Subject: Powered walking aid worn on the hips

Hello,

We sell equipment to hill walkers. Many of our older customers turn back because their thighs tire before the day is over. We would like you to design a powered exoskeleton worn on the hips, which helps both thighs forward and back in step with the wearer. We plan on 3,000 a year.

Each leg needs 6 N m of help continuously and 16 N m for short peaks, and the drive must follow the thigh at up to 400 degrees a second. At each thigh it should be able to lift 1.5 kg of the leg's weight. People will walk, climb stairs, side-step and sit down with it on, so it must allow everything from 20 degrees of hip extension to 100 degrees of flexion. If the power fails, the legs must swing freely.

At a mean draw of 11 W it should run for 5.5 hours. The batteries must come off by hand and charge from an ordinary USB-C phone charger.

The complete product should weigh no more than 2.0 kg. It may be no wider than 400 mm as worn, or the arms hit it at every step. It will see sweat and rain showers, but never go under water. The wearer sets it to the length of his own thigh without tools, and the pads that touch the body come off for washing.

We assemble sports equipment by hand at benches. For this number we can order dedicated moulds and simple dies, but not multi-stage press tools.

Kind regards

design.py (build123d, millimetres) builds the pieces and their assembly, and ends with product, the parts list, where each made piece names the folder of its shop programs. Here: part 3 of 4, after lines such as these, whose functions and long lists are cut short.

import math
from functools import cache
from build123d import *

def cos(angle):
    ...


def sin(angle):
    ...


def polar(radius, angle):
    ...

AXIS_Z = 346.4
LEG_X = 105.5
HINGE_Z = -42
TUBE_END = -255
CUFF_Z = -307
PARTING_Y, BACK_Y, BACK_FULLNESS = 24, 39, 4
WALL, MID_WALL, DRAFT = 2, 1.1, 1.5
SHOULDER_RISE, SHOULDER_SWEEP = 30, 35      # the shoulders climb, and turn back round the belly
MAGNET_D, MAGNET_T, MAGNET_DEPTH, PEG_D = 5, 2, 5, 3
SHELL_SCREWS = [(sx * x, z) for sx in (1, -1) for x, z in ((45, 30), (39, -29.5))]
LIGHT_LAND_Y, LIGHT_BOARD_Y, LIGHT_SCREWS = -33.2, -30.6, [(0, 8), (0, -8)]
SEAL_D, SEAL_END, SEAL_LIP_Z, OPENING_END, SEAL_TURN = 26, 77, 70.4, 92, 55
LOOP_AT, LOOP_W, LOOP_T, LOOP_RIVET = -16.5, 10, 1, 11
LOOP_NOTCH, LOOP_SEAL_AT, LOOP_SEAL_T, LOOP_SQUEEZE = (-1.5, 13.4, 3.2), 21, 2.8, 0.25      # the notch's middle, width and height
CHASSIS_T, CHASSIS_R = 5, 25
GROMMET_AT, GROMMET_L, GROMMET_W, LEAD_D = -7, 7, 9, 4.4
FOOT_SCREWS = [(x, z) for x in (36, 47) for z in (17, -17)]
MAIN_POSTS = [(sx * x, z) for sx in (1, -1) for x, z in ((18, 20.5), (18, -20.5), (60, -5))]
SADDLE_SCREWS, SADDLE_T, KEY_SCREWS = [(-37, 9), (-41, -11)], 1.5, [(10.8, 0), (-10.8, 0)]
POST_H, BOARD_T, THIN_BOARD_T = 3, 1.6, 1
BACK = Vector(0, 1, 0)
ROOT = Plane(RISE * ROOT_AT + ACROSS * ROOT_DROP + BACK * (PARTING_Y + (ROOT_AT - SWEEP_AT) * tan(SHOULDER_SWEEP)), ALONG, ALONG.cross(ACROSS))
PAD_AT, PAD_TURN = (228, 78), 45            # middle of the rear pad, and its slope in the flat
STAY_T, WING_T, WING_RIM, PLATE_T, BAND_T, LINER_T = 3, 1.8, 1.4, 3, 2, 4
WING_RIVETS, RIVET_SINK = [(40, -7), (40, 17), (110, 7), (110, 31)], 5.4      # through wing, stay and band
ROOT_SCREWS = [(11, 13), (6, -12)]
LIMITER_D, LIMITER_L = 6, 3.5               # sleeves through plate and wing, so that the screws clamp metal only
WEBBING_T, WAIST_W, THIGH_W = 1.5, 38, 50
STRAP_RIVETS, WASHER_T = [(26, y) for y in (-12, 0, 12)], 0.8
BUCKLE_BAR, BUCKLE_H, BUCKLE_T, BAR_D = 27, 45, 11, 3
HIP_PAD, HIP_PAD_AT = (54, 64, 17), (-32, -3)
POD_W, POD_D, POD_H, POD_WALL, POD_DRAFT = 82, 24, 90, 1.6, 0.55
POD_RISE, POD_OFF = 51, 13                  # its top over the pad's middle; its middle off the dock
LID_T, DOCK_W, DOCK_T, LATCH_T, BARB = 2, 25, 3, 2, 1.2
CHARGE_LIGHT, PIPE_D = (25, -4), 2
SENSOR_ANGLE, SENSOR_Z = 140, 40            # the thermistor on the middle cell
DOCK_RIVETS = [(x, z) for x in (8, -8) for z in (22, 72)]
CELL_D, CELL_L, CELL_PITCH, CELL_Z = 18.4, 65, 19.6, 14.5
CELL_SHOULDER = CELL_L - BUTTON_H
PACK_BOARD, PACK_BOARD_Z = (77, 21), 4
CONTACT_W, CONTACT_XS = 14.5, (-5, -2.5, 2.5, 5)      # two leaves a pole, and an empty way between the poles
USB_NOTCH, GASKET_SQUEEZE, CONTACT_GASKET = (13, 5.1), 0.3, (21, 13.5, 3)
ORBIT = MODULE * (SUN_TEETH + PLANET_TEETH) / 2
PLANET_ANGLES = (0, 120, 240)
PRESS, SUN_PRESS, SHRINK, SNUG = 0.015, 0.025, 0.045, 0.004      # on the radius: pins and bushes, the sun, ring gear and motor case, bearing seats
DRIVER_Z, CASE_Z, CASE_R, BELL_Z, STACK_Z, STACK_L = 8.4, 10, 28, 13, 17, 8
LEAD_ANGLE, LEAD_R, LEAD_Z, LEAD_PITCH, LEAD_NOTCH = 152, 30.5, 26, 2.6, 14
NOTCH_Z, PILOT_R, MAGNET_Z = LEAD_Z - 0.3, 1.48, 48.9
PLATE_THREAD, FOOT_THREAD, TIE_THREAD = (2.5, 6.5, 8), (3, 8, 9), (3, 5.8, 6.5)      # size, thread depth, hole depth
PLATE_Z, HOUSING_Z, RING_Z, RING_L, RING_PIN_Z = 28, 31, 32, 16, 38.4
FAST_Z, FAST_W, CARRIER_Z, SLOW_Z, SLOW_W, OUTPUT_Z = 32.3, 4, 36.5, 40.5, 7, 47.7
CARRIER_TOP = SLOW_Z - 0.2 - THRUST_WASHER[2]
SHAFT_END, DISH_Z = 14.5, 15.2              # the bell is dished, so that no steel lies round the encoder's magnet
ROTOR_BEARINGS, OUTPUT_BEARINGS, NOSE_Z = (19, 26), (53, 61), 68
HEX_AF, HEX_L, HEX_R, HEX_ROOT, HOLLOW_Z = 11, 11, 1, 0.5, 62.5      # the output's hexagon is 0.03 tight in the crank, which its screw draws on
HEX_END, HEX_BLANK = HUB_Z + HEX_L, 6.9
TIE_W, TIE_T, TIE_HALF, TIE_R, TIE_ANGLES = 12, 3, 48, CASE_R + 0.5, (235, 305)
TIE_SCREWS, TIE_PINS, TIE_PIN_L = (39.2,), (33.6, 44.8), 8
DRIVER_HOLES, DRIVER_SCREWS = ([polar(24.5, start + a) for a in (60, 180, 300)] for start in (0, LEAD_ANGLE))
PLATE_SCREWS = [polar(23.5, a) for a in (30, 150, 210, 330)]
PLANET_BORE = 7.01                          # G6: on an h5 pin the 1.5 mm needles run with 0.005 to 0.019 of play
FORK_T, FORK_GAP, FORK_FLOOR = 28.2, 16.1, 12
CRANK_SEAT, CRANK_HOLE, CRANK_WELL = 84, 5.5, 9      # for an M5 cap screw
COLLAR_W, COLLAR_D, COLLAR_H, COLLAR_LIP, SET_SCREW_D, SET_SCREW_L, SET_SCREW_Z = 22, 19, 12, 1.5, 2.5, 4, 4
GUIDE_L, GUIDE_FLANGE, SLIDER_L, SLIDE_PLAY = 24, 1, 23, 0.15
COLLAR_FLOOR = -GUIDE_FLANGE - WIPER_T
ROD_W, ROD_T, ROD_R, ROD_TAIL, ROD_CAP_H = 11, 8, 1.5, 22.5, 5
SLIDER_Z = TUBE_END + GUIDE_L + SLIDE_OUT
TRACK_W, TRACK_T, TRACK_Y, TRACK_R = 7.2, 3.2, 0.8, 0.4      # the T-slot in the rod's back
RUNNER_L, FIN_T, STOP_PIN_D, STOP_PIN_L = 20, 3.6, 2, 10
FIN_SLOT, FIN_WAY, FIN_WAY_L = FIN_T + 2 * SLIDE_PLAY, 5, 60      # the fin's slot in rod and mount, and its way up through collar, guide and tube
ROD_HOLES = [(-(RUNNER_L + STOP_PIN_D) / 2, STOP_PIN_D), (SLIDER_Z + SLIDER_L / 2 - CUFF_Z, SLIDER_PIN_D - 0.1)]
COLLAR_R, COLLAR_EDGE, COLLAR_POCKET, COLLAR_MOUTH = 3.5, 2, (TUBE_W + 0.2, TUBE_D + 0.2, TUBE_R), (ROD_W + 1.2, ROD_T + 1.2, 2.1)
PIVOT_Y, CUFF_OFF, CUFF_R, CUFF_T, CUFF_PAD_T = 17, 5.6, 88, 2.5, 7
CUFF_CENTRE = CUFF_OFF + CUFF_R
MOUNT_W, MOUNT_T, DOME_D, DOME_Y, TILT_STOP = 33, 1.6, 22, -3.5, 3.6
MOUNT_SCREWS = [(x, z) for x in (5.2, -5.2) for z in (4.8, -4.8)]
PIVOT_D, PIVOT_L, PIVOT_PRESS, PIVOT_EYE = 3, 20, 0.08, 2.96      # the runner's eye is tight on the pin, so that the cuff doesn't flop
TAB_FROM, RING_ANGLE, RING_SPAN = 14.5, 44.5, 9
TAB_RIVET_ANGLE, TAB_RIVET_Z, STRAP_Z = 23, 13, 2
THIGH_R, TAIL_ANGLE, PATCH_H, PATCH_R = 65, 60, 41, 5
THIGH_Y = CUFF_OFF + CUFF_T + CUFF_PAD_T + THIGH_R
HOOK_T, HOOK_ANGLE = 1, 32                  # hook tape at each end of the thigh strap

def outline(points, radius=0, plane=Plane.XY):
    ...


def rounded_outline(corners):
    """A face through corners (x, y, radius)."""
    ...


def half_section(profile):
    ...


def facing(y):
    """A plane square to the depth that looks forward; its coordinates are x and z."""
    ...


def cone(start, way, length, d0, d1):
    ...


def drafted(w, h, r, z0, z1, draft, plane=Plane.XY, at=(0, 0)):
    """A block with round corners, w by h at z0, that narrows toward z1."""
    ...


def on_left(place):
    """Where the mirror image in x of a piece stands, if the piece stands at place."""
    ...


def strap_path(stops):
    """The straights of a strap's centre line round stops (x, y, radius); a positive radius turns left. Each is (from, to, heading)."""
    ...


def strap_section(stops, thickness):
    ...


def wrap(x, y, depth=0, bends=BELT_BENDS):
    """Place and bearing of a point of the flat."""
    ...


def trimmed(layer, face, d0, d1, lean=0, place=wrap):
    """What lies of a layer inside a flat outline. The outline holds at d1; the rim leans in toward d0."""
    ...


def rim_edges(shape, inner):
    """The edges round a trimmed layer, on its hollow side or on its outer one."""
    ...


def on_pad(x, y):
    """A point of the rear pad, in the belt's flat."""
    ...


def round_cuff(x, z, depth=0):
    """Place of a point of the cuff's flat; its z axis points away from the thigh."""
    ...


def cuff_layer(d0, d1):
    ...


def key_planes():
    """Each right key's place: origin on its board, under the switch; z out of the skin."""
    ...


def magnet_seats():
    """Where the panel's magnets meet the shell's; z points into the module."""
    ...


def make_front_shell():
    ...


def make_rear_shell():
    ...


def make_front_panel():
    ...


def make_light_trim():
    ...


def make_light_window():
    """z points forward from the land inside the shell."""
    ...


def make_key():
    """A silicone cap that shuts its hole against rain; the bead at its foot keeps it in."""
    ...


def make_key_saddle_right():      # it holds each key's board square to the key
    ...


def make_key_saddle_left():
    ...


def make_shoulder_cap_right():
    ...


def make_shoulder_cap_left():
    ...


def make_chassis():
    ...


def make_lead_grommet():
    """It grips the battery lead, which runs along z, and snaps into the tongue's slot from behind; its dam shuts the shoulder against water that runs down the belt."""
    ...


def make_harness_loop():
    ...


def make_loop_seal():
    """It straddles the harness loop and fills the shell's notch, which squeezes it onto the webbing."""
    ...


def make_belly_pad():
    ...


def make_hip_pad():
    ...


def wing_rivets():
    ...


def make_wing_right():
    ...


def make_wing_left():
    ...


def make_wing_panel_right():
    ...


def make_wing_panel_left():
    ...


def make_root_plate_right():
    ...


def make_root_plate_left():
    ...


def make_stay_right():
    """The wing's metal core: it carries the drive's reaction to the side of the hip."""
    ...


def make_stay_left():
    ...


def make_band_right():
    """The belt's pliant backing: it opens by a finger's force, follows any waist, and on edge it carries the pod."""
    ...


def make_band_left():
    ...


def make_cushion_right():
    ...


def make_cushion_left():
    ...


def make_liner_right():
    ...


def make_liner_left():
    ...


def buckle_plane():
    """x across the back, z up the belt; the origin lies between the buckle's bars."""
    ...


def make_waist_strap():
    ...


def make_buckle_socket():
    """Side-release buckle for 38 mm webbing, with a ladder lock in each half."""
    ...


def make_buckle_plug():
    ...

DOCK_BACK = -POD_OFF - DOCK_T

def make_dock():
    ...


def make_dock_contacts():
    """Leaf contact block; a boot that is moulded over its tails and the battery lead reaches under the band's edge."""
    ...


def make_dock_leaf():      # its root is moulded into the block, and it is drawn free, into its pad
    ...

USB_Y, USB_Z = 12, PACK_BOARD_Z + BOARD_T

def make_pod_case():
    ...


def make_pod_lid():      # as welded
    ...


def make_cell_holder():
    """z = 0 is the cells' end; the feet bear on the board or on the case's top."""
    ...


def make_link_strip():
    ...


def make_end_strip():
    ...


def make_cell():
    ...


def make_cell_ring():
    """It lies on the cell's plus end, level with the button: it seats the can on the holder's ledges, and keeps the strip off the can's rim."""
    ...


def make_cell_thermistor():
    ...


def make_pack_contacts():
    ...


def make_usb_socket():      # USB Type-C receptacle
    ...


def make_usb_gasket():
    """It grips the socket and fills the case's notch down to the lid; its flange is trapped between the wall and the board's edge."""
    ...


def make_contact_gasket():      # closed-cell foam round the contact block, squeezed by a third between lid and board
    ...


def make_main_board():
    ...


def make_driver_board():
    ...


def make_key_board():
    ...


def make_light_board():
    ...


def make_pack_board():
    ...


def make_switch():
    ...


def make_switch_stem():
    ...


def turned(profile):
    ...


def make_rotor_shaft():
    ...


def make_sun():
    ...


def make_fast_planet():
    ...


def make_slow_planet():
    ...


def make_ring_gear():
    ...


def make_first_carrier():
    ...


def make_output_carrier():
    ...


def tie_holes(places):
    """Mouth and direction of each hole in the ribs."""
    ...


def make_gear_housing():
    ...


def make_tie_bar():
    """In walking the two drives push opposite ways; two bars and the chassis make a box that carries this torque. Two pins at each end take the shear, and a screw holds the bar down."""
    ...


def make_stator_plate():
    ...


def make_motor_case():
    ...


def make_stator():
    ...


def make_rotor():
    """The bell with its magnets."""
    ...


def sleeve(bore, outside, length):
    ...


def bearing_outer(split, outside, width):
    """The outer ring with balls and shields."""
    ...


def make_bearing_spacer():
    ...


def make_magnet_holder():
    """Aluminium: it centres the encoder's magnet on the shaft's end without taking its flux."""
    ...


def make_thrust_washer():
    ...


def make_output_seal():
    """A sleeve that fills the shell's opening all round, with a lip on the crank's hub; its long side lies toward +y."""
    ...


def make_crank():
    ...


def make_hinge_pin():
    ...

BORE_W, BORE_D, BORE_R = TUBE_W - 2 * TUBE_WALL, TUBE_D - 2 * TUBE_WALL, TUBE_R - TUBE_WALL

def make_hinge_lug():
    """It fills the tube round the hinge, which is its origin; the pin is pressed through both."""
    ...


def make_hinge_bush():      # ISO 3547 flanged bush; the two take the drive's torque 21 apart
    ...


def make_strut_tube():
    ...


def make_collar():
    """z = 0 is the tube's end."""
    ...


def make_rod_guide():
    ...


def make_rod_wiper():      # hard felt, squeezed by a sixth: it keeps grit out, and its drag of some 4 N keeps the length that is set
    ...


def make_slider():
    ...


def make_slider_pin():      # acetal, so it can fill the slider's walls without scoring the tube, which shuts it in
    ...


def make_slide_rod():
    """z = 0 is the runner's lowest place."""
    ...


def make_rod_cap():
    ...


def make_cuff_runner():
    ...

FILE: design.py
# ---- Cuff

def mount_cores():
    return [drafted(3.2, 4.4, 1.2, 0, CUFF_OFF - DOME_Y - 0.6, 1, facing(CUFF_OFF + 1), (side * 5.2, 0)) for side in (1, -1)]


def mount_pilots():
    return [cone((x, CUFF_OFF + 1, z), -BACK, CUFF_OFF - DOME_Y, 2.08, 1.92) for x, z in MOUNT_SCREWS]


def cuff_mount_blank():
    with BuildPart() as mount:
        add(drafted(MOUNT_W, MOUNT_W, 4, 0, 8, 2, facing(CUFF_OFF + 3)))
        add(cuff_layer(-1, MOUNT_T), mode=Mode.INTERSECT)
        with BuildSketch() as dome:
            add(outline([(0, DOME_Y), (DOME_D / 2 - 0.6, DOME_Y), (DOME_D / 2, CUFF_OFF + 0.9), (0, CUFF_OFF + 0.9)]))
            fillet(dome.vertices().group_by(Axis.Y)[0].sort_by(Axis.X)[-1], 2)
        revolve(axis=Axis.Y)
        add(cuff_layer(-3, 0), mode=Mode.SUBTRACT)
        add(drafted(FIN_SLOT, MOUNT_W, 1, 0, 10, -0.6, facing(TILT_STOP)), mode=Mode.SUBTRACT)      # the runner's fin stops on this slot's floor
        add(mount_cores() + mount_pilots(), mode=Mode.SUBTRACT)
    return mount.part


def make_cuff_mount():
    with BuildPart() as mount:
        add(cuff_mount_blank())
        add(cone((-12, 0, 0), (1, 0, 0), 24, PIVOT_D, PIVOT_D), mode=Mode.SUBTRACT)
    return mount.part


def make_cuff_pin():      # its knurl, 3.2 over the crests, is drawn at its mean size
    shank, knurl, end = PIVOT_D / 2, (PIVOT_D + PIVOT_PRESS) / 2, PIVOT_L / 2
    return turned([(0, -end), (1.2, -end), (shank, 0.3 - end), (shank, end - 3.3), (knurl, end - 3.1), (knurl, end - 0.3), (1.2, end), (0, end)])


def tab_rivets():
    return [round_cuff(side * CUFF_R * math.radians(TAB_RIVET_ANGLE), STRAP_Z + z) for side in (1, -1) for z in (TAB_RIVET_Z, -TAB_RIVET_Z)]


def cuff_shell_blank():
    edge = rounded_outline([(0, -35.5, 200), (56, -28, 16), (56, 33, 14), (0, 34.5, 300), (-56, 33, 14), (-56, -28, 16)])
    with BuildPart() as shell:
        add(trimmed(cuff_layer(-CUFF_T, 0), edge, -CUFF_T, 0, 0, round_cuff))
        fillet(rim_edges(shell.part, False), 1)
        add([countersunk((x, CUFF_OFF + CUFF_T + 0.1, z), -BACK, 2.5, 4) for x, z in MOUNT_SCREWS], mode=Mode.SUBTRACT)
    return shell.part


def make_cuff_shell():
    with BuildPart() as shell:
        add(cuff_shell_blank())
        add([place * cone((0, 0, 1), (0, 0, -1), 5, 3.1, 3.1) for place in tab_rivets()], mode=Mode.SUBTRACT)
    return shell.part


def cuff_pad_outline():
    return rounded_outline([(0, -41.5, 200), (66, -32, 24), (66, 40.5, 22), (0, 42, 300), (-66, 40.5, 22), (-66, -32, 24)])


def make_cuff_pad():
    with BuildPart() as pad:
        add(trimmed(cuff_layer(-CUFF_T - CUFF_PAD_T, -CUFF_T), cuff_pad_outline(), -CUFF_T - CUFF_PAD_T, -CUFF_T, 0, round_cuff))
        fillet(rim_edges(pad.part, True), 5)
    return pad.part


def on_cuff(radius, angle):
    return radius * sin(angle), CUFF_CENTRE - radius * cos(angle)


STRAP_TURN = (BAR_D + WEBBING_T) / 2
RING_AT = on_cuff(CUFF_R + 3.3, RING_ANGLE)


def tab_stops():
    """Out along the shell, round the ring's bar, and back over itself."""
    under, over = CUFF_R + WEBBING_T / 2, CUFF_R + 1.5 * WEBBING_T + 0.02
    ends = [(*on_cuff(r / cos(1.5), TAB_FROM), 0) for r in (under, over)]
    return [ends[0], (0, CUFF_CENTRE, under), (*RING_AT, -STRAP_TURN), (0, CUFF_CENTRE, -over), ends[1]]

def make_strap_tab():
    with BuildPart() as tab:
        extrude(strap_section(tab_stops(), WEBBING_T), amount=THIGH_W / 2, both=True)
        add([Pos(0, 0, -STRAP_Z) * place * cone((0, 0, -1), (0, 0, 1), 5, 3.2, 3.2) for place in tab_rivets()[:2]], mode=Mode.SUBTRACT)
    return tab.part


def patch_stops():
    radius, (start, end, heading) = CUFF_R + 2.5 * WEBBING_T + 0.02, strap_path(tab_stops())[2]
    tip = start + (end - start).normalized() * 6 + Vector(polar(WEBBING_T, heading + 90))
    return [(*on_cuff(radius / cos(1.5), TAB_FROM + 2.2), 0), (0, CUFF_CENTRE, radius), (tip.X, tip.Y, 0)]


def make_tab_patch():
    (first, _, start), (_, last, end) = strap_path(patch_stops())
    with BuildPart() as patch:
        extrude(strap_section(patch_stops(), WEBBING_T), amount=PATCH_H / 2, both=True)
        for tip, heading in ((first, start), (last, end + 180)):
            with BuildSketch(Plane(tip, polar(1, heading), polar(1, heading - 90))):
                Rectangle(2 * PATCH_R, PATCH_H + 2)
                RectangleRounded(30, PATCH_H + 0.02, PATCH_R, align=(Align.MIN, Align.CENTER), mode=Mode.SUBTRACT)
            extrude(amount=3, both=True, mode=Mode.SUBTRACT)
    return patch.part


def make_strap_ring():
    """Loop for 50 mm webbing; the origin lies in its first bar."""
    half = THIGH_W / 2 + 2.6
    with BuildPart() as ring:
        with Locations((0, 0, 0), (0, RING_SPAN, 0)):
            Cylinder(BAR_D / 2, 2 * half)
        with Locations((0, RING_SPAN / 2, half), (0, RING_SPAN / 2, -half)):
            Box(6, RING_SPAN + 6, 4)
        fillet(ring.edges().filter_by(GeomType.LINE).filter_by(lambda e: e.length < 20), 1.4)
    return ring.part


def round_thigh(radius, angle):
    """The end of a strap that lies round the thigh at that radius."""
    across, back = polar(radius / cos(2), angle)
    return across, THIGH_Y + back, 0


def thigh_stops():
    """Both ends pass through their rings and fold back onto the strap's loop face, where their hook tapes hold them."""
    x, y = RING_AT[0], RING_AT[1] + RING_SPAN
    over = THIGH_R + WEBBING_T + HOOK_T
    across, back, _ = round_thigh(over, TAIL_ANGLE)
    return [(across, back, 0), (0, THIGH_Y, -over), (x, y, -STRAP_TURN), (0, THIGH_Y, THIGH_R), (-x, y, -STRAP_TURN), (0, THIGH_Y, -over), (-across, back, 0)]


def hook_stops():
    radius = THIGH_R + (WEBBING_T + HOOK_T) / 2
    return [round_thigh(radius, TAIL_ANGLE), (0, THIGH_Y, -radius), round_thigh(radius, TAIL_ANGLE - HOOK_ANGLE)]


def make_hook_tape():
    with BuildPart() as tape:
        extrude(strap_section(hook_stops(), HOOK_T), amount=THIGH_W / 2, both=True)
    return tape.part


def make_thigh_strap():
    with BuildPart() as strap:
        extrude(strap_section(thigh_stops(), WEBBING_T), amount=THIGH_W / 2, both=True)
    return strap.part


# ---- Standard parts

PITCH = {2: 0.4, 2.5: 0.45, 3: 0.5, 4: 0.7, 5: 0.8}


def tapped(start, way, d, thread, hole):
    return cone(start, way, thread, d, d).fuse(cone(start, way, hole, d - PITCH[d], d - PITCH[d]))


def countersunk(start, way, d, length):
    head, clear = 1.12 * d + 0.05, d / 2 + 0.2
    return Plane(start, z_dir=way) * turned([(0, -1), (head, -1), (head, 0), (clear, head - clear), (clear, length), (0, length)])


def screw(d, length, head, key):
    """head: its outline from the shank up; key: the socket across flats."""
    top = head[-1][1]
    with BuildPart() as piece:
        revolve(half_section([(0, -length), (0.39 * d, -length), (d / 2, 0.12 * d - length), *head, (0, top)]), Axis.Z)
        with BuildSketch(Plane.XY.offset(top)):
            RegularPolygon(key / 2, 6, major_radius=False)
        extrude(amount=-0.35 * d, mode=Mode.SUBTRACT)
    return piece.part


def cap_screw(d, length):
    radius, key = {3: (2.75, 2.5), 5: (4.25, 4)}[d]
    return screw(d, length, [(d / 2, 0), (radius, 0), (radius, 0.9 * d), (0.9 * radius, d)], key)


def button_screw(d, length):
    return screw(d, length, [(d / 2, 0), (0.95 * d, 0), (0.95 * d, 0.08 * d), (0.86 * d, 0.22 * d), (0.66 * d, 0.41 * d), (0.4 * d, 0.55 * d)], 0.62 * d)


def pan_screw(d, length):
    return screw(d, length, [(d / 2, 0), (0.96 * d, 0), (0.96 * d, 0.4 * d), (0.6 * d, 0.8 * d)], 0.7 * d)


def flat_screw(d, length):
    return screw(d, length, [(d / 2, -0.62 * d), (1.12 * d, 0)], 0.64 * d)


def make_set_screw():
    return screw(SET_SCREW_D, SET_SCREW_L, [(SET_SCREW_D / 2, 0)], 1.3)


def dowel(d, length):
    return turned([(0, 0), (0.4 * d, 0), (d / 2, d / 10), (d / 2, length - d / 10), (0.4 * d, length), (0, length)])


def clinch_nut(d, shank, outside, height):
    return turned([(d / 2, -0.9), (shank / 2, -0.9), (shank / 2, 0), (outside / 2, 0), (outside / 2, height), (d / 2, height)])


def tubular_rivet(grip):
    return turned([(0, 0.5), (3, 0.5), (3, 0), (1.5, 0), (1.5, -grip), (2.6, -grip), (2.6, -grip - 0.5), (1, -grip - 0.5), (1, -1), (0, -1)])


def sunk_rivet(grip):
    head = RIVET_SINK / 2
    return turned([(0, -0.1), (head - 0.1, -0.1), (1.5, 1.5 - head), (1.5, -grip), (2.6, -grip), (2.6, -grip - 0.5), (1, -grip - 0.5), (1, -3), (0, -3)])


# ---- Where the pieces stand. Of each pair, copy 1 is on the right and copy 2 on the left.

HOME = Pos(0, 0, AXIS_Z)
OVER = Rot(180, 0, 0)
ALONG_X = Rot(0, 90, 0)


def both(place):
    return [HOME * place, HOME * on_left(place)]


def at_roots(*places):
    return [pair[side] for side in (0, 1) for pair in (both(ROOT.location * place) for place in places or [Pos()])]


def within(frames, *places):
    return [frame * place for frame in frames for place in places or [Pos()]]


def forward(x, y, z):
    return Pos(x, y, z) * Rot(90, 0, 0)


def backward(x, y, z):
    return Pos(x, y, z) * Rot(-90, 0, 0)


def orbiting(z):
    return within(DRIVES, *(Rot(0, 0, angle) * Pos(ORBIT, 0, z) for angle in PLANET_ANGLES))


ROOTS = at_roots()
DRIVES = [HOME * ALONG_X, HOME * Rot(0, -90, 0)]
LEGS = [HOME * Pos(side * LEG_X, 0, 0) for side in (1, -1)]
RODS = within(LEGS, Pos(0, 0, CUFF_Z))
CUFFS = within(RODS, Pos(0, PIVOT_Y, 0))
TABS = within(CUFFS, Pos(0, 0, STRAP_Z), Pos(0, 0, STRAP_Z) * Rot(0, 180, 0))
PODS = at_roots(wrap(*on_pad(0, POD_RISE - POD_H), -DOCK_BACK) * Rot(0, 0, PAD_TURN) * Plane((0, 0, 0), (-1, 0, 0), (0, 1, 0)).location)
PACKS = within(PODS, Rot(0, 0, 180))
CHASSIS_BACK = PARTING_Y + CHASSIS_T
MAIN_BOARD_BACK = CHASSIS_BACK + POST_H + BOARD_T
UPSIDE_DOWN = Pos(0, 0, 2 * CELL_Z + CELL_L) * OVER
CELLS = within(PACKS, Pos(-CELL_PITCH, 0, CELL_Z), UPSIDE_DOWN * Pos(0, 0, CELL_Z), Pos(CELL_PITCH, 0, CELL_Z))

if __name__ == "__main__":
    def copies(piece, places):
        return [place * piece for place in places]

    board_screw, post = button_screw(2.5, 5), sleeve(2.5, 4.2, POST_H + CHASSIS_T)
    keys = [both(plane.location)[side] * Rot(0, 0, 180 * side) for side in (0, 1) for plane in key_planes()]
    assembly = Compound(children=[
        HOME * make_chassis(),  # Chassis-1
        HOME * make_front_shell(),  # Front shell-1
        HOME * make_rear_shell(),  # Rear shell-1
        HOME * make_front_panel(),  # Front panel-1
        *copies(sleeve(0, MAGNET_D, MAGNET_T), within([HOME], *magnet_seats(), *(seat * OVER for seat in magnet_seats()))),  # Panel magnet
        HOME * make_light_trim(),  # Light trim-1
        HOME * forward(0, LIGHT_LAND_Y, 0) * make_light_window(),  # Light window-1
        HOME * forward(0, LIGHT_BOARD_Y + THIN_BOARD_T, 0) * make_light_board(),  # Light board-1
        *copies(pan_screw(1.6, 4.5), [HOME * backward(x, LIGHT_BOARD_Y + THIN_BOARD_T, z) for x, z in LIGHT_SCREWS]),  # Light screw
        *copies(cap_screw(3, 12), [HOME * forward(x, PARTING_Y - WALL, z) for x, z in SHELL_SCREWS]),  # Shell screw
        *copies(turned([(1.5, -5), (2, -5), (2, 0), (1.5, 0)]), [HOME * forward(x, CHASSIS_BACK, z) for x, z in SHELL_SCREWS]),  # Insert
        HOME * forward(0, MAIN_BOARD_BACK, 0) * make_main_board(),  # Main board-1
        *copies(post, [HOME * backward(x, PARTING_Y, z) for x, z in MAIN_POSTS]),  # Standoff
        *copies(board_screw, [HOME * backward(x, MAIN_BOARD_BACK, z) for x, z in MAIN_POSTS]),  # Board screw
        ROOTS[0] * make_key_saddle_right(),  # Right key saddle-1
        ROOTS[1] * make_key_saddle_left(),  # Left key saddle-1
        *copies(pan_screw(2.5, 10), at_roots(*(Pos(x, y, -CHASSIS_T) * OVER for x, y in SADDLE_SCREWS))),  # Saddle screw
        *copies(make_key_board(), within(keys, Pos(0, 0, -THIN_BOARD_T))),  # Key board
        *copies(pan_screw(2, 5), within(keys, *(Pos(x, y) for x, y in KEY_SCREWS))),  # Key screw
        *copies(make_switch(), keys),  # Switch
        *copies(make_switch_stem(), keys),  # Switch stem
        *copies(make_key(), keys),  # Key
        *copies(make_harness_loop(), [place * Rot(90, 90, 0) for place in at_roots(Pos(LOOP_AT, 0, LOOP_T))]),  # Harness loop
        *copies(tubular_rivet(CHASSIS_T + 2 * LOOP_T), at_roots(Pos(LOOP_AT, LOOP_RIVET, 2 * LOOP_T))),  # Loop rivet
        *copies(make_loop_seal(), at_roots(Pos(LOOP_AT, LOOP_SEAL_AT) * Rot(0, 0, -90))),  # Loop seal
        *copies(make_lead_grommet(), at_roots(Pos(GROMMET_AT, 0, 0) * Plane.YZ.location)),  # Lead grommet
        ROOTS[0] * make_shoulder_cap_right(),  # Right shoulder cap-1
        ROOTS[1] * make_shoulder_cap_left(),  # Left shoulder cap-1
        HOME * backward(0, BACK_Y - 0.3, -1) * make_belly_pad(),  # Belly pad-1
        *copies(make_hip_pad(), at_roots(Pos(*HIP_PAD_AT, (PARTING_Y - BACK_Y + 0.3) * cos(SHOULDER_SWEEP)) * OVER)),  # Hip pad

        *copies(clinch_nut(4, 5.4, 7.9, 2), at_roots(*(Pos(x, y, -CHASSIS_T) * OVER for x, y in ROOT_SCREWS))),  # Clinch nut
        *copies(sleeve(4.3, LIMITER_D, LIMITER_L), at_roots(*(Pos(x, y, STAY_T) for x, y in ROOT_SCREWS))),  # Root sleeve
        *copies(button_screw(4, 14), at_roots(*(Pos(x, y, STAY_T + LIMITER_L) for x, y in ROOT_SCREWS))),  # Root screw
        ROOTS[0] * Pos(0, 0, STAY_T + WING_T) * make_root_plate_right(),  # Right root plate-1
        ROOTS[1] * Pos(0, 0, STAY_T + WING_T) * make_root_plate_left(),  # Left root plate-1
        ROOTS[0] * make_wing_right(),  # Right wing-1
        ROOTS[1] * make_wing_left(),  # Left wing-1
        ROOTS[0] * make_wing_panel_right(),  # Right wing panel-1
        ROOTS[1] * make_wing_panel_left(),  # Left wing panel-1
        ROOTS[0] * make_stay_right(),  # Right stay-1
        ROOTS[1] * make_stay_left(),  # Left stay-1
        *copies(sunk_rivet(WING_T + STAY_T + BAND_T), at_roots(*wing_rivets())),  # Wing rivet
        ROOTS[0] * make_band_right(),  # Right band-1
        ROOTS[1] * make_band_left(),  # Left band-1
        ROOTS[0] * make_cushion_right(),  # Right cushion-1
        ROOTS[1] * make_cushion_left(),  # Left cushion-1
        ROOTS[0] * make_liner_right(),  # Right liner-1
        ROOTS[1] * make_liner_left(),  # Left liner-1
        *copies(make_waist_strap(), within([HOME * buckle_plane().location], Pos(), Rot(0, 180, 0))),  # Waist strap
        *copies(sleeve(3.2, 9, WASHER_T), at_roots(*(wrap(*on_pad(*spot), WEBBING_T) for spot in STRAP_RIVETS))),  # Strap washer
        *copies(tubular_rivet(BAND_T + WEBBING_T + WASHER_T), at_roots(*(wrap(*on_pad(*spot), WEBBING_T + WASHER_T) for spot in STRAP_RIVETS))),  # Strap rivet
        HOME * buckle_plane().location * make_buckle_socket(),  # Buckle socket-1
        HOME * buckle_plane().location * make_buckle_plug(),  # Buckle plug-1

        *copies(make_dock(), PODS),  # Dock
        *copies(tubular_rivet(BAND_T + DOCK_T - 0.8), within(PODS, *(backward(x, -POD_OFF - 0.8, z) for x, z in DOCK_RIVETS))),  # Dock rivet
        *copies(make_dock_contacts(), PODS),  # Dock contacts
        *copies(make_dock_leaf(), within(PODS, *(Pos(x, 0, 0) for x in CONTACT_XS))),  # Dock leaf
        *copies(make_pod_case(), PODS),  # Pod case
        *copies(make_pod_lid(), PODS),  # Pod lid
        *copies(make_pack_board(), within(PACKS, Pos(0, 0, PACK_BOARD_Z))),  # Pack board
        *copies(make_pack_contacts(), PACKS),  # Pack contacts
        *copies(make_usb_socket(), within(PACKS, Pos(0, USB_Y, USB_Z))),  # USB socket
        *copies(make_usb_gasket(), PODS),  # USB gasket
        *copies(make_contact_gasket(), within(PODS, Pos(0, 0, (LID_T + PACK_BOARD_Z - CONTACT_GASKET[2]) / 2))),  # Contact gasket
        *copies(sleeve(0, PIPE_D, 3), within(PACKS, Pos(*CHARGE_LIGHT))),  # Light pipe
        *copies(make_cell_thermistor(), within(PACKS, Rot(0, 0, SENSOR_ANGLE) * Pos(0, 0, SENSOR_Z))),  # Cell thermistor
        *copies(make_cell_holder(), within(PACKS, Pos(0, 0, CELL_Z), UPSIDE_DOWN * Pos(0, 0, CELL_Z))),  # Cell holder
        *copies(make_cell(), CELLS),  # Cell
        *copies(make_cell_ring(), within(CELLS, Pos(0, 0, CELL_SHOULDER))),  # Cell ring
        *copies(make_link_strip(), within(PACKS, Pos(0, 0, CELL_Z + CELL_L) * Rot(0, 0, 180), Pos(0, 0, CELL_Z) * OVER)),  # Link strip
        *copies(make_end_strip(), within(PACKS, Pos(0, 0, CELL_Z + CELL_L), Pos(0, 0, CELL_Z) * Rot(0, 180, 0))),  # End strip

        *copies(make_gear_housing(), DRIVES),  # Gear housing
        *copies(button_screw(3, 12), [HOME * backward(side * x, CHASSIS_BACK, z) for side in (1, -1) for x, z in FOOT_SCREWS]),  # Foot screw
        *copies(make_ring_gear(), within(DRIVES, Pos(0, 0, RING_Z))),  # Ring gear
        *copies(sleeve(1.8, 3, 6), within(DRIVES, forward(0, PARTING_Y, RING_PIN_Z))),  # Ring pin
        *copies(make_tie_bar(), within(DRIVES[:1], *(Rot(0, 0, angle) * Pos(TIE_R, 0, 0) * ALONG_X for angle in TIE_ANGLES))),  # Tie bar
        *copies(flat_screw(3, 8), within(DRIVES, *(Plane(mouth - way * TIE_T, z_dir=-way).location for mouth, way in tie_holes(TIE_SCREWS)))),  # Tie screw
        *copies(sleeve(1.8, 3, TIE_PIN_L), within(DRIVES, *(Plane(mouth - way * TIE_T, z_dir=way).location for mouth, way in tie_holes(TIE_PINS)))),  # Tie pin
        *copies(make_stator_plate(), DRIVES),  # Stator plate
        *copies(flat_screw(2.5, 8), within(DRIVES, *(Pos(x, y, PLATE_Z) * OVER for x, y in PLATE_SCREWS))),  # Plate screw
        *copies(make_stator(), DRIVES),  # Stator
        *copies(make_rotor(), DRIVES),  # Rotor
        *copies(make_rotor_shaft(), DRIVES),  # Rotor shaft
        *copies(sleeve(6, 8.2, 5), within(DRIVES, *(Pos(0, 0, z) for z in ROTOR_BEARINGS))),  # Rotor bearing inner
        *copies(bearing_outer(8.2, 13, 5), within(DRIVES, *(Pos(0, 0, z) for z in ROTOR_BEARINGS))),  # Rotor bearing outer
        *copies(sleeve(0, 6, 2.5), within(DRIVES, Pos(0, 0, SHAFT_END) * OVER)),  # Rotor magnet
        *copies(make_magnet_holder(), DRIVES),  # Magnet holder
        *copies(make_motor_case(), DRIVES),  # Motor case
        *copies(make_driver_board(), within(DRIVES, Pos(0, 0, CASE_Z) * Rot(0, 0, LEAD_ANGLE) * OVER)),  # Driver board
        *copies(pan_screw(2, 4), within(DRIVES, *(Pos(x, y, DRIVER_Z) * OVER for x, y in DRIVER_SCREWS))),  # Driver screw
        *copies(make_fast_planet(), orbiting(FAST_Z)),  # Fast planet
        *copies(sleeve(4.04, PLANET_BORE + 2 * PRESS, FAST_W), orbiting(FAST_Z)),  # Planet bush
        *copies(dowel(4, 7.8), orbiting(FAST_Z)),  # Fast pin
        *copies(make_first_carrier(), DRIVES),  # First carrier
        *copies(make_thrust_washer(), within(DRIVES, Pos(0, 0, RING_Z), Pos(0, 0, CARRIER_TOP))),  # Thrust washer
        *copies(make_sun(), DRIVES),  # Sun
        *copies(make_slow_planet(), orbiting(SLOW_Z)),  # Slow planet
        *copies(sleeve(4.04, 7, SLOW_W), orbiting(SLOW_Z)),  # Needle bearing
        *copies(dowel(4, 11.8), orbiting(SLOW_Z)),  # Slow pin
        *copies(make_output_carrier(), DRIVES),  # Output carrier
        *copies(sleeve(31, 35, 3), within(DRIVES, Pos(0, 0, MAGNET_Z))),  # Output magnet
        *copies(sleeve(17, 19.9, 5), within(DRIVES, *(Pos(0, 0, z) for z in OUTPUT_BEARINGS))),  # Output bearing inner
        *copies(bearing_outer(19.9, 26, 5), within(DRIVES, *(Pos(0, 0, z) for z in OUTPUT_BEARINGS))),  # Output bearing outer
        *copies(make_bearing_spacer(), within(DRIVES, Pos(0, 0, OUTPUT_BEARINGS[0] + 5))),  # Bearing spacer
        *copies(make_output_seal(), both(ALONG_X * Rot(0, 0, SEAL_TURN))),  # Output seal

        *copies(make_crank(), [HOME, HOME * Rot(0, 0, 180)]),  # Crank
        *copies(cap_screw(5, 20), within(DRIVES, Pos(0, 0, CRANK_SEAT))),  # Crank screw
        *copies(make_hinge_pin(), within(LEGS, backward(0, 0, HINGE_Z))),  # Hinge pin
        *copies(make_hinge_lug(), within(LEGS, Pos(0, 0, HINGE_Z))),  # Hinge lug
        *copies(make_hinge_bush(), within(LEGS, backward(0, -FORK_GAP / 2, HINGE_Z), forward(0, FORK_GAP / 2, HINGE_Z))),  # Hinge bush
        *copies(make_strut_tube(), LEGS),  # Strut tube
        *copies(make_collar(), within(LEGS, Pos(0, 0, TUBE_END))),  # Collar
        *copies(make_set_screw(), within(LEGS, *(Pos(side * (BORE_W / 2 + SET_SCREW_L), 0, TUBE_END + SET_SCREW_Z) * Rot(0, side * 90, 0) for side in (1, -1)))),  # Set screw
        *copies(make_rod_guide(), within(LEGS, Pos(0, 0, TUBE_END))),  # Rod guide
        *copies(make_rod_wiper(), within(LEGS, Pos(0, 0, TUBE_END + COLLAR_FLOOR))),  # Rod wiper
        *copies(make_slider(), within(LEGS, Pos(0, 0, SLIDER_Z))),  # Slider
        *copies(make_slider_pin(), within(LEGS, Pos(0, TRACK_Y, SLIDER_Z + SLIDER_L / 2) * ALONG_X)),  # Slider pin
        *copies(make_slide_rod(), RODS),  # Slide rod
        *copies(make_rod_cap(), within(RODS, Pos(0, 0, -ROD_TAIL))),  # Rod cap
        *copies(sleeve(1.2, STOP_PIN_D, STOP_PIN_L), within(RODS, Pos(-STOP_PIN_L / 2, TRACK_Y, ROD_HOLES[0][0]) * ALONG_X)),  # Stop pin
        *copies(make_cuff_runner(), CUFFS),  # Cuff runner
        *copies(make_cuff_mount(), CUFFS),  # Cuff mount
        *copies(make_cuff_pin(), within(CUFFS, ALONG_X)),  # Cuff pin
        *copies(make_cuff_shell(), CUFFS),  # Cuff shell
        *copies(flat_screw(2.5, 10), within(CUFFS, *(backward(x, CUFF_OFF + CUFF_T + 0.05, z) for x, z in MOUNT_SCREWS))),  # Cuff screw
        *copies(make_cuff_pad(), CUFFS),  # Cuff pad
        *copies(make_strap_tab(), TABS),  # Strap tab
        *copies(tubular_rivet(5.5), within(CUFFS, *(place * Pos(0, 0, 2.95) for place in tab_rivets()))),  # Tab rivet
        *copies(make_tab_patch(), TABS),  # Tab patch
        *copies(make_strap_ring(), within(TABS, Pos(*RING_AT, 0))),  # Strap ring
        *copies(make_thigh_strap(), within(CUFFS, Pos(0, 0, STRAP_Z))),  # Thigh strap
        *copies(make_hook_tape(), TABS),  # Hook tape
    ])

    def thread(d, start, way, length):
        return {"male": False, "d": d, "pitch": PITCH[d], "from": list(start), "to": list(Vector(start) + Vector(way) * length)}

    GREY, DARK, BLACK, PURPLE, ORANGE = "#55575a plastic", "#3c3d41 plastic", "#1c1c1d plastic", "#3d2a8c plastic", "#d9661a plastic"
    CLOTH, STRUT, BRIGHT = "#747474 fabric", "#606163 anodised aluminium", "#8f9092 anodised aluminium"
    ALLOY, GEAR_STEEL, TOUGH_STEEL = "aluminium 6061-T6", "case-hardening steel 16MnCr5", "alloy steel 42CrMo4"
    HARD_ALLOY, BLACK_ALLOY = "aluminium 7075-T6", "#1c1c1d anodised aluminium"
    made = {
        "Chassis": (ALLOY, BLACK_ALLOY), "Front shell": ("PC-ABS", GREY), "Rear shell": ("PC-ABS", GREY), "Front panel": ("PC", PURPLE),
        "Light trim": ("ABS", "#c9ad74 plastic"), "Light window": ("PC", "white plastic"), "Key": ("silicone", "#d9661a rubber"), "Harness loop": ("fabric", "black fabric"),
        "Belly pad": ("foam", CLOTH), "Hip pad": ("foam", CLOTH), "Waist strap": ("fabric", "black fabric"), "Lead grommet": ("rubber NBR", "black rubber"),
        **{f"{side} {name}": how for side in ("Right", "Left") for name, how in {
            "key saddle": ("PC-ABS", BLACK), "shoulder cap": ("TPU", "#6b6d70 plastic"), "root plate": ("PA6-GF30", GREY), "wing": ("PA6-GF30", GREY),
            "wing panel": ("PC", PURPLE), "stay": (HARD_ALLOY, BLACK_ALLOY), "band": ("PP", BLACK), "cushion": ("foam", CLOTH), "liner": ("foam", CLOTH)}.items()},
        **{name: ("FR4", "green plastic") for name in ("Main board", "Driver board", "Light board", "Key board", "Pack board")},
        "Dock": ("PC-ABS V0", "#2e2f31 plastic"), "Pod case": ("PC-ABS V0", DARK), "Pod lid": ("PC-ABS V0", DARK), "Cell holder": ("PC-ABS V0", BLACK),
        "Loop seal": ("rubber EPDM", "black rubber"), "USB gasket": ("silicone", "black rubber"), "Contact gasket": ("foam", "black rubber"), "Cell ring": ("vulcanised fibre", "#5d7d6b plastic"),
        "Link strip": ("steel DC01", "nickel"), "End strip": ("steel DC01", "nickel"),      # from plated coil
        "Gear housing": (ALLOY, "aluminium"), "Tie bar": (ALLOY, "aluminium"), "Stator plate": (ALLOY, "aluminium"), "Motor case": (ALLOY, "aluminium"), "Ring gear": (TOUGH_STEEL, "steel"),
        "Rotor shaft": (GEAR_STEEL, "steel"), "Sun": (GEAR_STEEL, "steel"), "Fast planet": (GEAR_STEEL, "steel"), "Slow planet": (GEAR_STEEL, "steel"),
        "First carrier": (TOUGH_STEEL, "steel"), "Output carrier": (TOUGH_STEEL, "steel"), "Bearing spacer": ("stainless steel 303", "steel"), "Output seal": ("rubber NBR", "black rubber"),
        "Magnet holder": (ALLOY, "aluminium"), "Thrust washer": ("spring steel", "steel"),
        "Crank": (ALLOY, "#77787a anodised aluminium"), "Hinge pin": ("stainless steel 420", "stainless steel"), "Hinge lug": (ALLOY, STRUT), "Strut tube": (ALLOY, STRUT), "Collar": (ALLOY, BRIGHT),
        "Rod guide": ("acetal (POM)", BLACK), "Rod wiper": ("felt", "black felt"), "Slider": ("acetal (POM)", "white plastic"), "Slider pin": ("acetal (POM)", "white plastic"),
        "Slide rod": (ALLOY, BRIGHT), "Rod cap": ("ABS", ORANGE), "Cuff runner": ("acetal (POM)", BLACK),
        "Cuff mount": ("PA6-GF30", GREY), "Cuff shell": ("PC-ABS", PURPLE), "Cuff pad": ("foam", CLOTH),
        "Strap tab": ("fabric", "black fabric"), "Tab patch": ("fabric", CLOTH), "Thigh strap": ("fabric", "black fabric"), "Hook tape": ("fabric", "black fabric")}
    tapped_holes = {
        "Gear housing": [thread(2.5, (x, y, HOUSING_Z), (0, 0, 1), 6.5) for x, y in PLATE_SCREWS] + [thread(3, (x, PARTING_Y, z), -BACK, FOOT_THREAD[1]) for z, x in FOOT_SCREWS]
        + [thread(3, *hole, TIE_THREAD[1]) for hole in tie_holes(TIE_SCREWS)],
        "Motor case": [thread(2, (x, y, CASE_Z), (0, 0, 1), 2.5) for x, y in DRIVER_SCREWS],
        "Output carrier": [thread(5, (0, 0, HEX_END), (0, 0, -1), HEX_END - HOLLOW_Z)],
        "Collar": [thread(SET_SCREW_D, (side * COLLAR_W / 2, 0, SET_SCREW_Z), (-side, 0, 0), (COLLAR_W - COLLAR_POCKET[0]) / 2) for side in (1, -1)]}
    # Screws in metal carry a locking patch. Clinch nuts and standoffs are the hardened kind, and the rotor magnets are diametric.
    # The inserts' knurl, 4.6 across, is drawn at the size of its hole
    standard = {
        "Shell screw": "ISO4762 M3x12", "Insert": "INSERT M3x5", "Standoff": "STANDOFF M2.5x8", "Board screw": "ISO7380 M2.5x5",
        "Clinch nut": "CLINCH M4", "Root screw": "ISO7380 M4x14", "Foot screw": "ISO7380 M3x12", "Plate screw": "ISO10642 M2.5x8", "Tie screw": "ISO10642 M3x8",
        "Rotor bearing inner": "BEARING 686", "Rotor bearing outer": "BEARING 686", "Output bearing inner": "BEARING 6803", "Output bearing outer": "BEARING 6803",
        "Rotor magnet": "MAGNET 6x2.5", "Driver screw": "ISO7045 M2x4", "Panel magnet": "MAGNET 5x2", "Crank screw": "ISO4762 M5x20", "Set screw": "ISO4026 M2.5x4"}
    MOTOR, BUCKLE = "frameless outer-rotor BLDC motor 4608, 18N20P, 24 V 60 W, 0.1 N m/A, with thermistor", "dual-adjust side-release buckle 38 mm"
    LEAVES, TACT = "leaf battery connector, 4 of 5 ways, 2.5 pitch, 30 V 7 A a way, moulded onto its lead", "sealed tact switch 12 x 12 x 7.3 with a square stem, 3.4 N, IP67, 24 V 50 mA"
    bought = {
        "Stator": (MOTOR, "copper", "copper", 62), "Rotor": (MOTOR, "steel", "blackened steel", 38),
        "Buckle socket": (BUCKLE, "acetal (POM)", "#262627 plastic", 12), "Buckle plug": (BUCKLE, "acetal (POM)", "#262627 plastic", 8),
        "Cell": ("Li-ion 18650 in a nickel-plated steel can, 3.6 V 2800 mAh 15 A", "steel DC01", "#2f6db5 plastic", 45),
        "Switch": (TACT, "PA6", BLACK, 0.8), "Switch stem": (TACT, "acetal (POM)", "white plastic", 0.2),
        "Cell thermistor": ("film NTC thermistor 10k with leads", "PET", "#b8792a plastic", 0.1), "Light pipe": ("press-fit light pipe 2 x 3", "PC", "clear", 0.01),
        "Loop rivet": ("tubular rivet 3 x 9, as set", "brass", "nickel", 0.3), "Dock rivet": ("tubular rivet 3 x 6, as set", "brass", "nickel", 0.3), "Tab rivet": ("tubular rivet 3 x 7.5, as set", "brass", "nickel", 0.3),
        "Strap rivet": ("tubular rivet 3 x 6, as set", "brass", "nickel", 0.3), "Strap washer": ("wide washer ISO 7093 M3, stainless", "stainless steel", "stainless steel", 0.3),
        "Wing rivet": ("countersunk tubular rivet 3 x 9, as set", "aluminium 5052-H32", "aluminium", 0.15),
        "Root sleeve": ("compression limiter for M4, 4.3 x 6 x 3.5, stainless", "stainless steel", "stainless steel", 0.4),
        "Dock contacts": (LEAVES, "PA6", BLACK, 1.2), "Dock leaf": (LEAVES, "phosphor bronze", "brass", 0.03),
        "Pack contacts": ("battery contact pad block, 4 of 5 ways, 2.5 pitch, 30 V 7 A a way", "PA6", "brass", 0.8),
        "USB socket": ("sealed USB-C receptacle, IPX7, 6 pins, 5 V 3 A", "stainless steel", "stainless steel", 0.6),
        "Planet bush": ("sintered bronze bush 4 x 7 x 4", "bronze", "bronze", 0.7),      # drawn as a ball sizes it after pressing
        "Needle bearing": ("needle roller cage K4x7x7", "steel", "steel", 0.6),
        "Output magnet": ("sintered NdFeB ring magnet 35 x 31 x 3, diametric", "steel", "blackened steel", 4.7),

        "Fast pin": ("bearing roller 4 h5 x 7.8, 60 HRC", "bearing steel 100Cr6", "steel", 0.8), "Slow pin": ("bearing roller 4 h5 x 11.8, 60 HRC", "bearing steel 100Cr6", "steel", 1.2),
        "Hinge bush": ("steel-backed bronze and PTFE flanged bush 6 x 8 x 7, flange 12 x 1, 250 MPa static and 140 moving", "steel", "zinc steel", 1.7),
        "Cuff pin": ("hinge pin 3 x 20 with one end knurled, stainless", "stainless steel", "stainless steel", 1.1),
        "Stop pin": ("spring pin ISO 8752 2 x 10, stainless", "stainless steel", "stainless steel", 0.15),
        "Tie pin": ("spring pin ISO 8752 3 x 8", "spring steel", "blackened steel", 0.3), "Ring pin": ("spring pin ISO 8752 3 x 6", "spring steel", "blackened steel", 0.2),
        "Light screw": ("pan-head thread-forming screw for plastics 1.6 x 4.5", "steel", "zinc steel", 0.1),
        "Key screw": ("pan-head thread-forming screw for plastics 2 x 5", "steel", "zinc steel", 0.2), "Saddle screw": ("pan-head thread-forming screw for plastics 2.5 x 10", "steel", "zinc steel", 0.4),
        "Cuff screw": ("countersunk thread-forming screw for plastics 2.5 x 10, stainless", "stainless steel", "stainless steel", 0.4),
        "Strap ring": ("rectangular webbing loop 50 mm", "acetal (POM)", "#262627 plastic", 2)}
    pieces = {name: {"folder": name.lower().replace(" ", "_"), "material": material, "finish": finish} for name, (material, finish) in made.items()}
    pieces |= {name: {"bought": size} for name, size in standard.items()}
    pieces |= {name: dict(zip(("bought", "material", "finish", "grams"), entry)) for name, entry in bought.items()}
    for name, holes in tapped_holes.items():
        pieces[name]["threads"] = holes
    pieces["Dock leaf"]["flexible"] = True
    for name in ("Loop rivet", "Wing rivet", "Dock rivet", "Strap rivet", "Tab rivet", "Pod lid"):
        pieces[name]["set"] = True
    for name, size, lead, length in (("Light screw", 1.6, 0.64, 4.5), ("Key screw", 2, 0.8, 5), ("Saddle screw", 2.5, 1, 10)):
        pieces[name]["threads"] = [{"male": True, "d": size, "pitch": -lead, "from": [0, 0, 0], "to": [0, 0, -length]}]
    pieces["Cuff screw"]["threads"] = [{"male": True, "d": 2.5, "pitch": -1, "from": [0, 0, -2], "to": [0, 0, -10]}]

    def put(names, way=None, travel=30, **more):
        return {"put": [names] if isinstance(names, str) else names, **({"from": list(Vector(way)), "travel": travel} if way else {}), **more}

    def group(name, way, travel, *steps):
        return [{"group": name, "steps": [s for step in steps for s in (step if isinstance(step, list) else [step])]}, put("@" + name, way, travel)]

    def many(name, count, first=1):
        return [f"{name}-{first + k}" for k in range(count)]

    def spot(frame, *point):
        return list((frame * Pos(*point)).position)

    def way_in(frame, *way):
        return (frame * Pos(*way)).position - frame.position

    UP, X_AXIS = Vector(0, 0, 1), [1, 0, 0]
    bodies, joins, joints, stops, couples, followers, limbs, bends, drives = {"belt": ["Chassis-1"]}, [], [], [], [], [], [], [], []
    stage = {name: [] for name in ("chassis", "drives", "keys", "front", "belt", "liners", "legs", "pods")}
    shell_magnets, panel_magnets = many("Panel magnet", 4), many("Panel magnet", 4, 5)
